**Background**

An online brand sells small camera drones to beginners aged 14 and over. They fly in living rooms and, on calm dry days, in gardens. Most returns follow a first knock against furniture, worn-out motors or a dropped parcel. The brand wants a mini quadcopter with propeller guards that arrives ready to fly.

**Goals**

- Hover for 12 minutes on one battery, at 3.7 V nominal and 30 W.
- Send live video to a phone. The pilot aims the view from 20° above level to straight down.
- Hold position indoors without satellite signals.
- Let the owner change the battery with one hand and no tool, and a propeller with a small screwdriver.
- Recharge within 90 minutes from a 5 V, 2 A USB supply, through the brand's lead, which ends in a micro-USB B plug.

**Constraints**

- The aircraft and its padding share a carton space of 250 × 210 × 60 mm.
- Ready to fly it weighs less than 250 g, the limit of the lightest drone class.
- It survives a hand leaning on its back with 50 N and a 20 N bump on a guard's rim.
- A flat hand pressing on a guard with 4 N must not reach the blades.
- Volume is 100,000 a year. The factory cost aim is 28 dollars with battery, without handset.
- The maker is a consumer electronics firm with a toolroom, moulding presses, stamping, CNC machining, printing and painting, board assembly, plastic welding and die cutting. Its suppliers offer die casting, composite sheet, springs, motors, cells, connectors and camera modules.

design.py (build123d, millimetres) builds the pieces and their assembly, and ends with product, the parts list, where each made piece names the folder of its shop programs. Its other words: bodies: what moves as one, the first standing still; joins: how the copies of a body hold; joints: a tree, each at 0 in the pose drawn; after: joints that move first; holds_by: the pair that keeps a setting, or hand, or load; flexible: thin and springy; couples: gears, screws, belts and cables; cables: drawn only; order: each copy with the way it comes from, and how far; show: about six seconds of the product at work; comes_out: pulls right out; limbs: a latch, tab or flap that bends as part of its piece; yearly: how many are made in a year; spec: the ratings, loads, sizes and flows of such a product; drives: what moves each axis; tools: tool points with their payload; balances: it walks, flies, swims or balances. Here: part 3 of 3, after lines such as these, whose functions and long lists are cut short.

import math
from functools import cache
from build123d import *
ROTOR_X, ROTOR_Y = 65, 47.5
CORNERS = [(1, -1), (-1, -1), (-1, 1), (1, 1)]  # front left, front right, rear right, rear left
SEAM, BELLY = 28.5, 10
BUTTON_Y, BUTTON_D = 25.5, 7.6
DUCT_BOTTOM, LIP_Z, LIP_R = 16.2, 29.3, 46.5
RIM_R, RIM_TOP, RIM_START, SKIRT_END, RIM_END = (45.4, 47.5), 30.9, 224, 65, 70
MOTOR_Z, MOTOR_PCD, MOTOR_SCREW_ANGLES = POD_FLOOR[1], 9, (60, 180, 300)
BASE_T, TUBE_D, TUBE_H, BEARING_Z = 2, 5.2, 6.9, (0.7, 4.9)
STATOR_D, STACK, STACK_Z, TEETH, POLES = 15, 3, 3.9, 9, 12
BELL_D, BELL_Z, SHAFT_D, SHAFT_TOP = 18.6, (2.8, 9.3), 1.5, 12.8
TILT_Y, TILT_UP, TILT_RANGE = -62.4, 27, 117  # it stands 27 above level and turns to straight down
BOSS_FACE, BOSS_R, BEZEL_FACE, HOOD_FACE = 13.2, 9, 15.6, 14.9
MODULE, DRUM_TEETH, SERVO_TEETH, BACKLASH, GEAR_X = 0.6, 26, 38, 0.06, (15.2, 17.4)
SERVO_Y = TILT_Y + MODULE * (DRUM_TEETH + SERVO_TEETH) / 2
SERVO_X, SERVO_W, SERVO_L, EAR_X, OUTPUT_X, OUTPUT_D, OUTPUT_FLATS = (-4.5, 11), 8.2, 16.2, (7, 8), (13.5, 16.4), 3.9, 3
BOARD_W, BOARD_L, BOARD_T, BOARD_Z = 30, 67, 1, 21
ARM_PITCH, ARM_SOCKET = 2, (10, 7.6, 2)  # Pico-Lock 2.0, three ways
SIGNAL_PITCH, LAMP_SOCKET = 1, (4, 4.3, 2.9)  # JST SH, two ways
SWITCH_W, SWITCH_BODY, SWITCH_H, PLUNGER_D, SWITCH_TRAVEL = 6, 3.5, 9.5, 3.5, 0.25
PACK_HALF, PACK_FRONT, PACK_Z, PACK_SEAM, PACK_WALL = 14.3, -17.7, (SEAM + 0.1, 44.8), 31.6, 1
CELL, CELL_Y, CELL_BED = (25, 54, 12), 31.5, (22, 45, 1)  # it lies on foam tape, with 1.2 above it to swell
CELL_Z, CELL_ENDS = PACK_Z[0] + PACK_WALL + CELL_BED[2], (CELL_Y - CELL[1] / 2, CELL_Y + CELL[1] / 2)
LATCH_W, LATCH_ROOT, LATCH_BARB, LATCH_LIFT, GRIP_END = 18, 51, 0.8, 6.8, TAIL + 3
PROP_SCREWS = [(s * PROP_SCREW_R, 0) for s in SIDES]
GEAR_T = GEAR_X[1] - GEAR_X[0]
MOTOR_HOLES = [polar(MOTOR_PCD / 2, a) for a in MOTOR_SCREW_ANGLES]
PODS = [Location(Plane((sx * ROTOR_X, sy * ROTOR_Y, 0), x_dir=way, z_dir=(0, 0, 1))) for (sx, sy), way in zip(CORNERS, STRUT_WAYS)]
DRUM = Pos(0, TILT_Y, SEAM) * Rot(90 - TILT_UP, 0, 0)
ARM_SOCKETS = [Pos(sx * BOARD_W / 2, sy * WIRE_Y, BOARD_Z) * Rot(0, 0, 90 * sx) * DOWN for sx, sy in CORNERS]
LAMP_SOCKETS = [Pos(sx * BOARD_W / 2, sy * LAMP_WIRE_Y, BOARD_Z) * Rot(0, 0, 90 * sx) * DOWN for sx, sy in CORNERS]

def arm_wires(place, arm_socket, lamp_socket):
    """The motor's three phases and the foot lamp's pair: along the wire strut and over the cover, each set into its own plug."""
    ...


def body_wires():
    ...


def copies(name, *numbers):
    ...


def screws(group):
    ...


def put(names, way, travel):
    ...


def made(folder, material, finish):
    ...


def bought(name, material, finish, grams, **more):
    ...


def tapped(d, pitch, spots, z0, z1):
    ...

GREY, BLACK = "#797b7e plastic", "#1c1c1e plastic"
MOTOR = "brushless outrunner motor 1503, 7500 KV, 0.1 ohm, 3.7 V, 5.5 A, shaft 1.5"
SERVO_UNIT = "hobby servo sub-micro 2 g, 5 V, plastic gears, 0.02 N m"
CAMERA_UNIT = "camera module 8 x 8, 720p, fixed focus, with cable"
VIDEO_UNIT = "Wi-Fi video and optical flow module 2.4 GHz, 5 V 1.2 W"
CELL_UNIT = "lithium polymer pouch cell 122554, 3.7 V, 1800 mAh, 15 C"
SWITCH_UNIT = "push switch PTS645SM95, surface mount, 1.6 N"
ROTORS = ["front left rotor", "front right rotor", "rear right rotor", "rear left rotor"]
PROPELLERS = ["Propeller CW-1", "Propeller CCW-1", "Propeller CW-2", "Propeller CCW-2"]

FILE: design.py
FOUR = (1, 2, 3, 4)
SOCKETS = [*copies("Arm socket", *FOUR), *copies("Lamp socket", *FOUR), "Servo socket-1", "Nose socket-1", "Signal socket-1"]
UP, BELOW = (0, 0, 1), (0, 0, -1)
LENS_WAY = (0, -math.cos(math.radians(TILT_UP)), math.sin(math.radians(TILT_UP)))
LENS_BACK = tuple(-v for v in LENS_WAY)


def rotor_parts(n):
    return [*[f"Motor {part}-{n}" for part in ("bell", "magnets", "shaft", "clip")], *copies("Motor bearing inner ring", 2 * n - 1, 2 * n)]


def stator_parts(n):
    return [*[f"Motor {part}-{n}" for part in ("base", "stator", "winding")], *copies("Motor bearing outer ring", 2 * n - 1, 2 * n)]


def spin(turns):
    """Diagonal rotors turn the same way."""
    return {name: 360 * turns * (-1) ** (k + 1) for k, name in enumerate(ROTORS)}


product = {
    "name": "Ducted camera quadcopter",
    "yearly": 100000,
    "pieces": {
        "Frame": made("frame", "ABS", GREY),
        "Upper shell": made("upper_shell", "ABS", GREY),
        "Lower shell": made("lower_shell", "ABS", GREY),
        "Top plate": made("top_plate", "ABS", BLACK),
        "Left wire cover": made("left_wire_cover", "ABS", BLACK),
        "Right wire cover": made("right_wire_cover", "ABS", BLACK),
        "Guard": made("guard", "PA6", BLACK),
        "Foot": made("foot", "PC", "#c9ccce plastic"),
        "Foot lamp board": made("lamp_board", "FR4", "black"),
        "Propeller CW": made("propeller_cw", "PA6", "#2a2a2c plastic"),
        "Propeller CCW": made("propeller_ccw", "PA6", "#2a2a2c plastic"),
        "Drum front": made("drum_front", "ABS", BLACK),
        "Drum back": made("drum_back", "ABS", BLACK),
        "Lens bezel": made("lens_bezel", "ABS", "#303033 plastic"),
        "Lens ring": made("lens_ring", "ABS", "#f08a2c plastic"),
        "Drum gear": made("drum_gear", "acetal (POM)", "white plastic"),
        "Servo gear": made("servo_gear", "PA6", "#e8e0c8 plastic"),
        "Servo clamp": {**made("servo_clamp", "ABS", BLACK), "flexible": True},
        "Drum pad": made("drum_pad", "foam", "dark grey foam"),
        "Main board": made("main_board", "FR4", "green"),
        "Barometer foam": made("barometer_foam", "foam", "dark grey foam"),
        "Power button": made("power_button", "ABS", GREY),
        "Pack tray": made("pack_tray", "ABS", GREY),
        "Pack lid": made("pack_lid", "ABS", GREY),
        "Pack board": made("pack_board", "FR4", "green"),
        "Cell bed": made("cell_bed", "foam", "dark grey foam"),
        "Cell cushion": made("cell_cushion", "foam", "dark grey foam"),
        "Motor base": bought(MOTOR, "aluminium", "black anodised", 0.55, threads=tapped(1.6, 0.35, MOTOR_HOLES, 0, BASE_T)),
        "Motor stator": bought(MOTOR, "electrical steel", "dark grey steel", 1.65),
        "Motor winding": bought(MOTOR, "copper", "copper", 1.15),
        "Motor bearing outer ring": bought(MOTOR, "bearing steel", "steel", 0.08),
        "Motor bearing inner ring": bought(MOTOR, "bearing steel", "steel", 0.05),
        "Motor bell": bought(MOTOR, "steel and aluminium", "chrome", 2, threads=tapped(1.4, 0.3, PROP_SCREWS, BELL_Z[1], BELL_Z[1] - 1.9)),
        "Motor magnets": bought(MOTOR, "neodymium", "nickel", 1.2),
        "Motor shaft": bought(MOTOR, "stainless steel 420", "steel", 0.17),
        "Motor clip": bought(MOTOR, "spring steel", "steel", 0.01),
        "Servo case": bought(SERVO_UNIT, "PA6", "#27406e plastic", 2),
        "Servo output": bought(SERVO_UNIT, "acetal (POM)", "white plastic", 0.1, threads=tapped(1.4, 0.3, [(0, 0)], OUTPUT_X[1], OUTPUT_X[1] - 3.8)),
        "Camera module": bought(CAMERA_UNIT, "PC", "black plastic", 0.6),
        "Camera lens": bought(CAMERA_UNIT, "glass", "#27443f glass", 0.05),
        "Video board": bought(VIDEO_UNIT, "FR4", "#1d3f7a plastic", 2),
        "Video shield": bought(VIDEO_UNIT, "nickel silver", "nickel", 0.8),
        "Camera plug": bought("micro-coax board plug, 0.4 pitch, crimped on the nose camera's cable", "PA6", "nickel", 0.05),
        "Nose lamp": {"bought": "LED 3", "finish": "clear"},
        "Arm socket": bought("Pico-Lock 2.0 board socket, 3 ways, 5.5 A", "PA6", "black plastic", 0.16),
        "Arm plug": bought("Pico-Lock 2.0 crimp plug, 3 ways, 5 A with 22 AWG", "PA6", "white plastic", 0.12),
        "Lamp socket": bought("JST SH board socket, 2 ways, 1 A", "PA6", "#e6dcc3 plastic", 0.05),
        "Lamp plug": bought("JST SH crimp plug, 2 ways, 1 A", "PA6", "white plastic", 0.03),
        "Servo socket": bought("JST SH board socket, 3 ways, 1 A", "PA6", "#e6dcc3 plastic", 0.07),
        "Servo plug": bought("JST SH crimp plug, 3 ways, 1 A", "PA6", "white plastic", 0.04),
        "Nose socket": bought("JST SH board socket, 5 ways, 1 A", "PA6", "#e6dcc3 plastic", 0.1),
        "Nose plug": bought("JST SH crimp plug, 5 ways, 1 A", "PA6", "white plastic", 0.06),
        "Signal socket": bought("JST SH board socket, 4 ways, 1 A", "PA6", "#e6dcc3 plastic", 0.08),
        "Signal plug": bought("JST SH crimp plug, 4 ways, 1 A", "PA6", "white plastic", 0.05),
        "Battery plug": bought("two-blade battery plug for boards, with side keys, 25 A", "brass and nylon", "black plastic", 1.5),
        "Pack socket": bought("two-blade battery socket for boards, 25 A", "phosphor bronze and nylon", "black plastic", 0.8),
        "Switch body": bought(SWITCH_UNIT, "PA6", "black plastic", 0.25),
        "Switch plunger": bought(SWITCH_UNIT, "acetal (POM)", "grey plastic", 0.08),
        "Cell": bought(CELL_UNIT, "foil pouch, lithium polymer", "silver foil", 35),
        "Cell tab": bought(CELL_UNIT, "nickel", "nickel", 0.08),
        "Cell thermistor": bought("film thermistor NTC 100 k, with leads", "polyimide", "amber plastic", 0.02),
        "Screw": {"bought": "TAPPING 1.7x6", "finish": "blackened steel"},
        "Short screw": {"bought": "TAPPING 1.7x4.5", "finish": "blackened steel"},
        "Motor screw": {"bought": "ISO7045 M1.6x3", "finish": "blackened steel"},  # with a nylon locking patch
        "Hub screw": bought("pan head screw M1.4 x 4, cross recess, nylon locking patch", "steel", "blackened steel", 0.07, threads=[{"male": True, "d": 1.4, "pitch": 0.3, "from": [0, 0, 0], "to": [0, 0, -4]}]),
    },
    "bodies": {
        "airframe": ["Frame-1"],
        **{name: [*rotor_parts(n), PROPELLERS[n - 1], *copies("Hub screw", 2 * n - 1, 2 * n)] for n, name in zip(FOUR, ROTORS)},
        "camera": ["Drum front-1", "Drum back-1", "Lens bezel-1", "Lens ring-1", "Camera module-1", "Camera lens-1", "Drum gear-1", *screws("drum")],
        "servo shaft": ["Servo output-1", "Servo gear-1", "Hub screw-9"],
        "button": ["Switch plunger-1", "Power button-1"],
        "pack": ["Pack tray-1", "Pack lid-1", "Pack board-1", "Pack socket-1", "Cell-1", "Cell tab-1", "Cell tab-2", "Cell bed-1", "Cell cushion-1", "Cell cushion-2", "Cell thermistor-1"],
    },
    "joins": [
        ["Top plate-1", "Upper shell-1", "glue"],
        ["Guard-1", "Frame-1", "snap"],
        ["Guard-2", "Frame-1", "snap"],
        ["Barometer foam-1", "Frame-1", "glue"],  # by its adhesive back; it is drawn at its free thickness
        ["Drum pad-1", "Upper shell-1", "glue"],  # likewise
        *[[f"{side} wire cover-1", f"Foot-{n}", "snap"] for n, side in zip(FOUR, ("Left", "Right", "Right", "Left"))],  # each arm's tip springs into a foot's notch
        *[[prop, f"Motor shaft-{n}", "press"] for n, prop in zip(FOUR, PROPELLERS)],
        ["Lens bezel-1", "Drum front-1", "glue"],
        ["Lens ring-1", "Drum front-1", "glue"],
        ["Camera module-1", "Drum front-1", "glue"],
        ["Camera module-2", "Lower shell-1", "glue"],
        ["Drum gear-1", "Drum front-1", "press"],
        ["Power button-1", "Switch plunger-1", "press"],
        *[[lamp, "Lower shell-1", "glue"] for lamp in copies("Nose lamp", 1, 2)],
        *[[part, "Main board-1", "solder"] for part in [*SOCKETS, "Battery plug-1", "Switch body-1"]],
        *[[f"Arm plug-{n}", f"Arm socket-{n}", "press"] for n in FOUR],  # these hold by the maker's side latches
        *[[f"{kind} plug-1", f"{kind} socket-1", "press"] for kind in ("Servo", "Nose", "Signal")],  # these hold by the maker's friction bumps
        *[[f"Lamp plug-{n}", f"Lamp socket-{n}", "press"] for n in FOUR],
        ["Camera plug-1", "Video board-1", "press"],
        *[[part, "Pack board-1", "solder"] for part in ("Pack socket-1", "Cell tab-1", "Cell tab-2")],
        *[["Cell bed-1", part, "glue"] for part in ("Pack tray-1", "Cell-1")],  # adhesive on both faces
        *[[part, "Cell-1", "glue"] for part in ("Cell cushion-1", "Cell cushion-2", "Cell thermistor-1")],
        ["Pack lid-1", "Pack tray-1", "weld"],  # ultrasonic, with the horn on the tray's floor, 3 from the seam; the ridge is drawn as moulded
    ],
    "joints": [
        *[{"name": name, "type": "hinge", "on": "airframe", "moves": name, "at": [sx * ROTOR_X, sy * ROTOR_Y, MOTOR_Z + STACK_Z], "axis": [0, 0, 1]} for name, (sx, sy) in zip(ROTORS, CORNERS)],
        {"name": "tilt", "type": "hinge", "on": "airframe", "moves": "camera", "at": [0, TILT_Y, SEAM], "axis": [1, 0, 0], "range": [0, TILT_RANGE]},
        {"name": "servo", "type": "hinge", "on": "airframe", "moves": "servo shaft", "at": [OUTPUT_X[0], SERVO_Y, SEAM], "axis": [1, 0, 0]},
        {"name": "power", "type": "slide", "on": "airframe", "moves": "button", "at": [0, BUTTON_Y, BOARD_Z - SWITCH_BODY], "axis": [0, 0, 1], "range": [0, SWITCH_TRAVEL],
         "holds_by": ["Switch plunger-1", "Switch body-1"]},  # the switch's own dome pushes it back out
        {"name": "pack", "type": "slide", "on": "airframe", "moves": "pack", "at": [0, CELL_Y, CELL_Z], "axis": [0, 1, 0], "range": [0, 85], "comes_out": True,
         "after": {"latch": LATCH_LIFT}, "holds_by": ["Pack tray-1", "Lower shell-1"]},
    ],
    "limbs": [{"name": "latch", "of": "Pack tray-1", "box": [[-LATCH_W / 2 - 0.4, LATCH_ROOT + 0.5, 26], [LATCH_W / 2 + 0.4, GRIP_END + 1, 30.5]],
               "at": [0, LATCH_ROOT + 0.5, PACK_Z[0] + PACK_WALL / 2], "axis": [1, 0, 0], "range": [0, LATCH_LIFT]}],
    "couples": [{"follows": "servo", "drive": "tilt", "ratio": -DRUM_TEETH / SERVO_TEETH, "between": ["Servo gear-1", "Drum gear-1"]}],
    "drives": [
        *[{"joint": name, "by": [f"Motor stator-{n}", f"Motor magnets-{n}"], "rated": 0.004, "peak": 0.0065, "speed": 114000} for n, name in zip(FOUR, ROTORS)],
        {"joint": "tilt", "by": ["Servo case-1", "Servo output-1"], "rated": 0.005, "peak": 0.012, "speed": 60},
    ],
    "tools": [{"on": "Lens bezel-1", "at": [round(v, 1) for v in (DRUM * Pos(0, 0, BEZEL_FACE)).position], "payload_kg": 0}],
    "balances": True,
    # Rails
    #   VBAT 3.7 V, 8.5 A in the hover and 22 A at most: cell > tabs > pack board > blade socket > blade plug J1 > shunt R1 > planes of the main board.
    #     The processor U1 reads the shunt through U10 and takes the throttle back at 22 A. On the pack's board a 30 A fuse lies in the plus,
    #     and two transistors in the minus open at 2.4 V, at 4.3 V and between 28 and 40 A.
    #   +5V, 0.8 A: VBAT > switch Q37, closed by the button SW1 and held by U1 > step-up converter U11; for the servo, the video module and the lamps.
    #   +3V3, 0.15 A: regulator U5 on +5V, for U1, the inertial sensor U2, barometer U3, receiver U4 and the motor controllers U6 to U9.
    #   VBUS 5 V, 1.8 A: micro-USB on the pack's board, to its step-down charger of 2.1 A, which watches a thermistor on the cell; 70 minutes to full.
    # Loads
    #   Each motor, 2.9 A in the hover and 5.5 A at the peak: its controller and three half bridges of 15 A (U6 to U9, Q1 to Q36) > arm plug J2 to J5
    #     > three phase wires of 22 AWG in the wire strut, 4.5 A rms each at the peak. Resistors hold every bridge off while +3V3 is down.
    #   Each foot lamp, 11 mA: +5V > switch Q39 > lamp plug J10 to J13 > a pair of wires beside the phases, red to the anode.
    #   Tilt servo, 0.3 A, with its own potentiometer: J6, three ways. Nose lamps, 10 mA each: Q39 > J7, five ways, the middle one empty.
    #   Video module, 0.25 A: J8, four ways, supply and a serial line. Nose camera: micro-coax through the right trunnion. Downward camera: flat cable.
    #   Stop: the button SW1, a lost signal, or a current that the throttle doesn't explain (a blocked rotor) makes U1 stop all four controllers;
    #     pulling the pack isolates everything.
    "cables": [*[w for places in zip(PODS, ARM_SOCKETS, LAMP_SOCKETS) for w in arm_wires(*places)], *body_wires()],
    "order": [
        {"put": ["Frame-1"]},
        *[put(stator_parts(n) + rotor_parts(n), UP, 30) for n in FOUR],  # each motor's plug goes down through the slot in its pod first
        put(copies("Motor screw", *range(1, 13)), BELOW, 15),
        put(["Barometer foam-1"], BELOW, 20),
        {"group": "servo", "steps": [{"put": ["Servo case-1", "Servo output-1"]}, put(["Servo gear-1"], (1, 0, 0), 10), put(["Hub screw-9"], (1, 0, 0), 10)]},
        {"group": "top", "steps": [
            {"put": ["Upper shell-1"]},
            put(["Top plate-1"], UP, 10),
            put(["Drum pad-1"], (0, -1, 0), 30),
            put(["@servo"], BELOW, 25),  # run to the end of its travel beforehand
            put(["Servo clamp-1"], BELOW, 10),
            put(screws("clamp"), BELOW, 15)]},
        put(["@top"], UP, 35),
        put(screws("deck"), BELOW, 25),
        {"group": "controller", "steps": [
            {"put": ["Main board-1"]},
            put(SOCKETS, BELOW, 10),
            put(["Switch body-1", "Switch plunger-1"], BELOW, 10),
            put(["Battery plug-1"], UP, 10),
            put(["Power button-1"], BELOW, 10)]},
        put(["@controller"], BELOW, 40),
        put(screws("board"), BELOW, 20),
        put(copies("Foot", *FOUR), BELOW, 10),  # each lamp board comes with its lead and plug, which go up through the foot's window first
        put(copies("Foot lamp board", *FOUR), BELOW, 10),
        put(screws("feet"), BELOW, 10),
        *[{"put": [f"{kind} plug-{n}"], "path": [[(size[1] - 1) * sx, 0, 0], [0, 0, -20]]}
          for kind, size in (("Arm", ARM_SOCKET), ("Lamp", LAMP_SOCKET)) for n, (sx, sy) in zip(FOUR, CORNERS)],
        put(["Left wire cover-1", "Right wire cover-1"], BELOW, 20),
        put(screws("covers"), BELOW, 20),
        {"group": "gimbal", "steps": [
            {"put": ["Drum front-1"]},
            put(["Camera module-1", "Camera lens-1"], LENS_BACK, 20),
            put(["Drum back-1"], LENS_BACK, 15),
            put(screws("drum"), LENS_BACK, 20),
            put(["Lens ring-1"], LENS_WAY, 10),
            put(["Lens bezel-1"], LENS_WAY, 10)]},
        put(["@gimbal"], BELOW, 45),  # the airframe lies on its back, and the pad holds the drum in its seats
        {"put": ["Drum gear-1"], "path": [[GEAR_T + 0.1, 0, 0], [0, 0, -25]]},  # a fork in both timing holes sets the mesh
        {"put": ["Servo plug-1"], "path": [[0, -3.2, 0], [0, 0, -20]]},  # the tilt is tried now, with the belly off
        {"group": "belly", "steps": [
            {"put": ["Lower shell-1"]},
            put(copies("Nose lamp", 1, 2), UP, 25),
            put(["Camera module-2", "Camera lens-2"], UP, 25),
            put(["Video board-1", "Video shield-1"], UP, 25),
            put(copies("Short screw", 1, 2), UP, 25),
            put(["Camera plug-1"], UP, 25)]},  # the belly lies open beside the airframe for this plug and the next two
        {"put": ["Nose plug-1", "Signal plug-1"], "path": [[0, -3.2, 0], [0, 0, -20]]},
        put(["@belly"], BELOW, 35),
        put(screws("belly"), BELOW, 30),
        put(PROPELLERS, UP, 20),
        put(copies("Hub screw", *range(1, 9)), UP, 15),
        put(["Guard-1", "Guard-2"], UP, 15),
        {"group": "pack", "steps": [
            {"put": ["Pack tray-1"]},
            put(["Pack board-1"], UP, 10),
            put(["Pack socket-1"], UP, 10),
            put(["Cell bed-1"], UP, 10),
            put(["Cell-1", "Cell tab-1", "Cell tab-2"], UP, 15),
            put(["Cell cushion-1", "Cell thermistor-1"], (0, -1, 0), 25),
            put(["Cell cushion-2"], (0, 1, 0), 10),
            put(["Pack lid-1"], UP, 20)]},
        put(["@pack"], (0, 1, 0), 90),
    ],
    "show": [
        {"move": {"power": SWITCH_TRAVEL}, "seconds": 0.3},
        {"move": {"power": 0}, "light": True, "seconds": 0.3},
        {"move": {**spin(3), "tilt": TILT_UP}, "seconds": 1.5},
        {"move": {**spin(9), "tilt": TILT_RANGE}, "seconds": 2, "steady": True},
        {"move": {**spin(15), "tilt": 0}, "seconds": 2, "steady": True},
    ],
    "spec": {"size": [225, 190, 50], "grams": 180, "volts": 3.7, "watts": 30, "run_hours": 0.2,
             "loads": [{"on": "Top plate-1", "newtons": 50, "way": [0, 0, -1], "at": [0, 0, 50]},  # a hand on its back
                       {"on": "Guard-1", "newtons": 20, "way": [-1, 0, 0], "at": [ROTOR_X + RIM_R[1], -ROTOR_Y, LIP_Z + 0.8]}]},  # flying into a wall
}
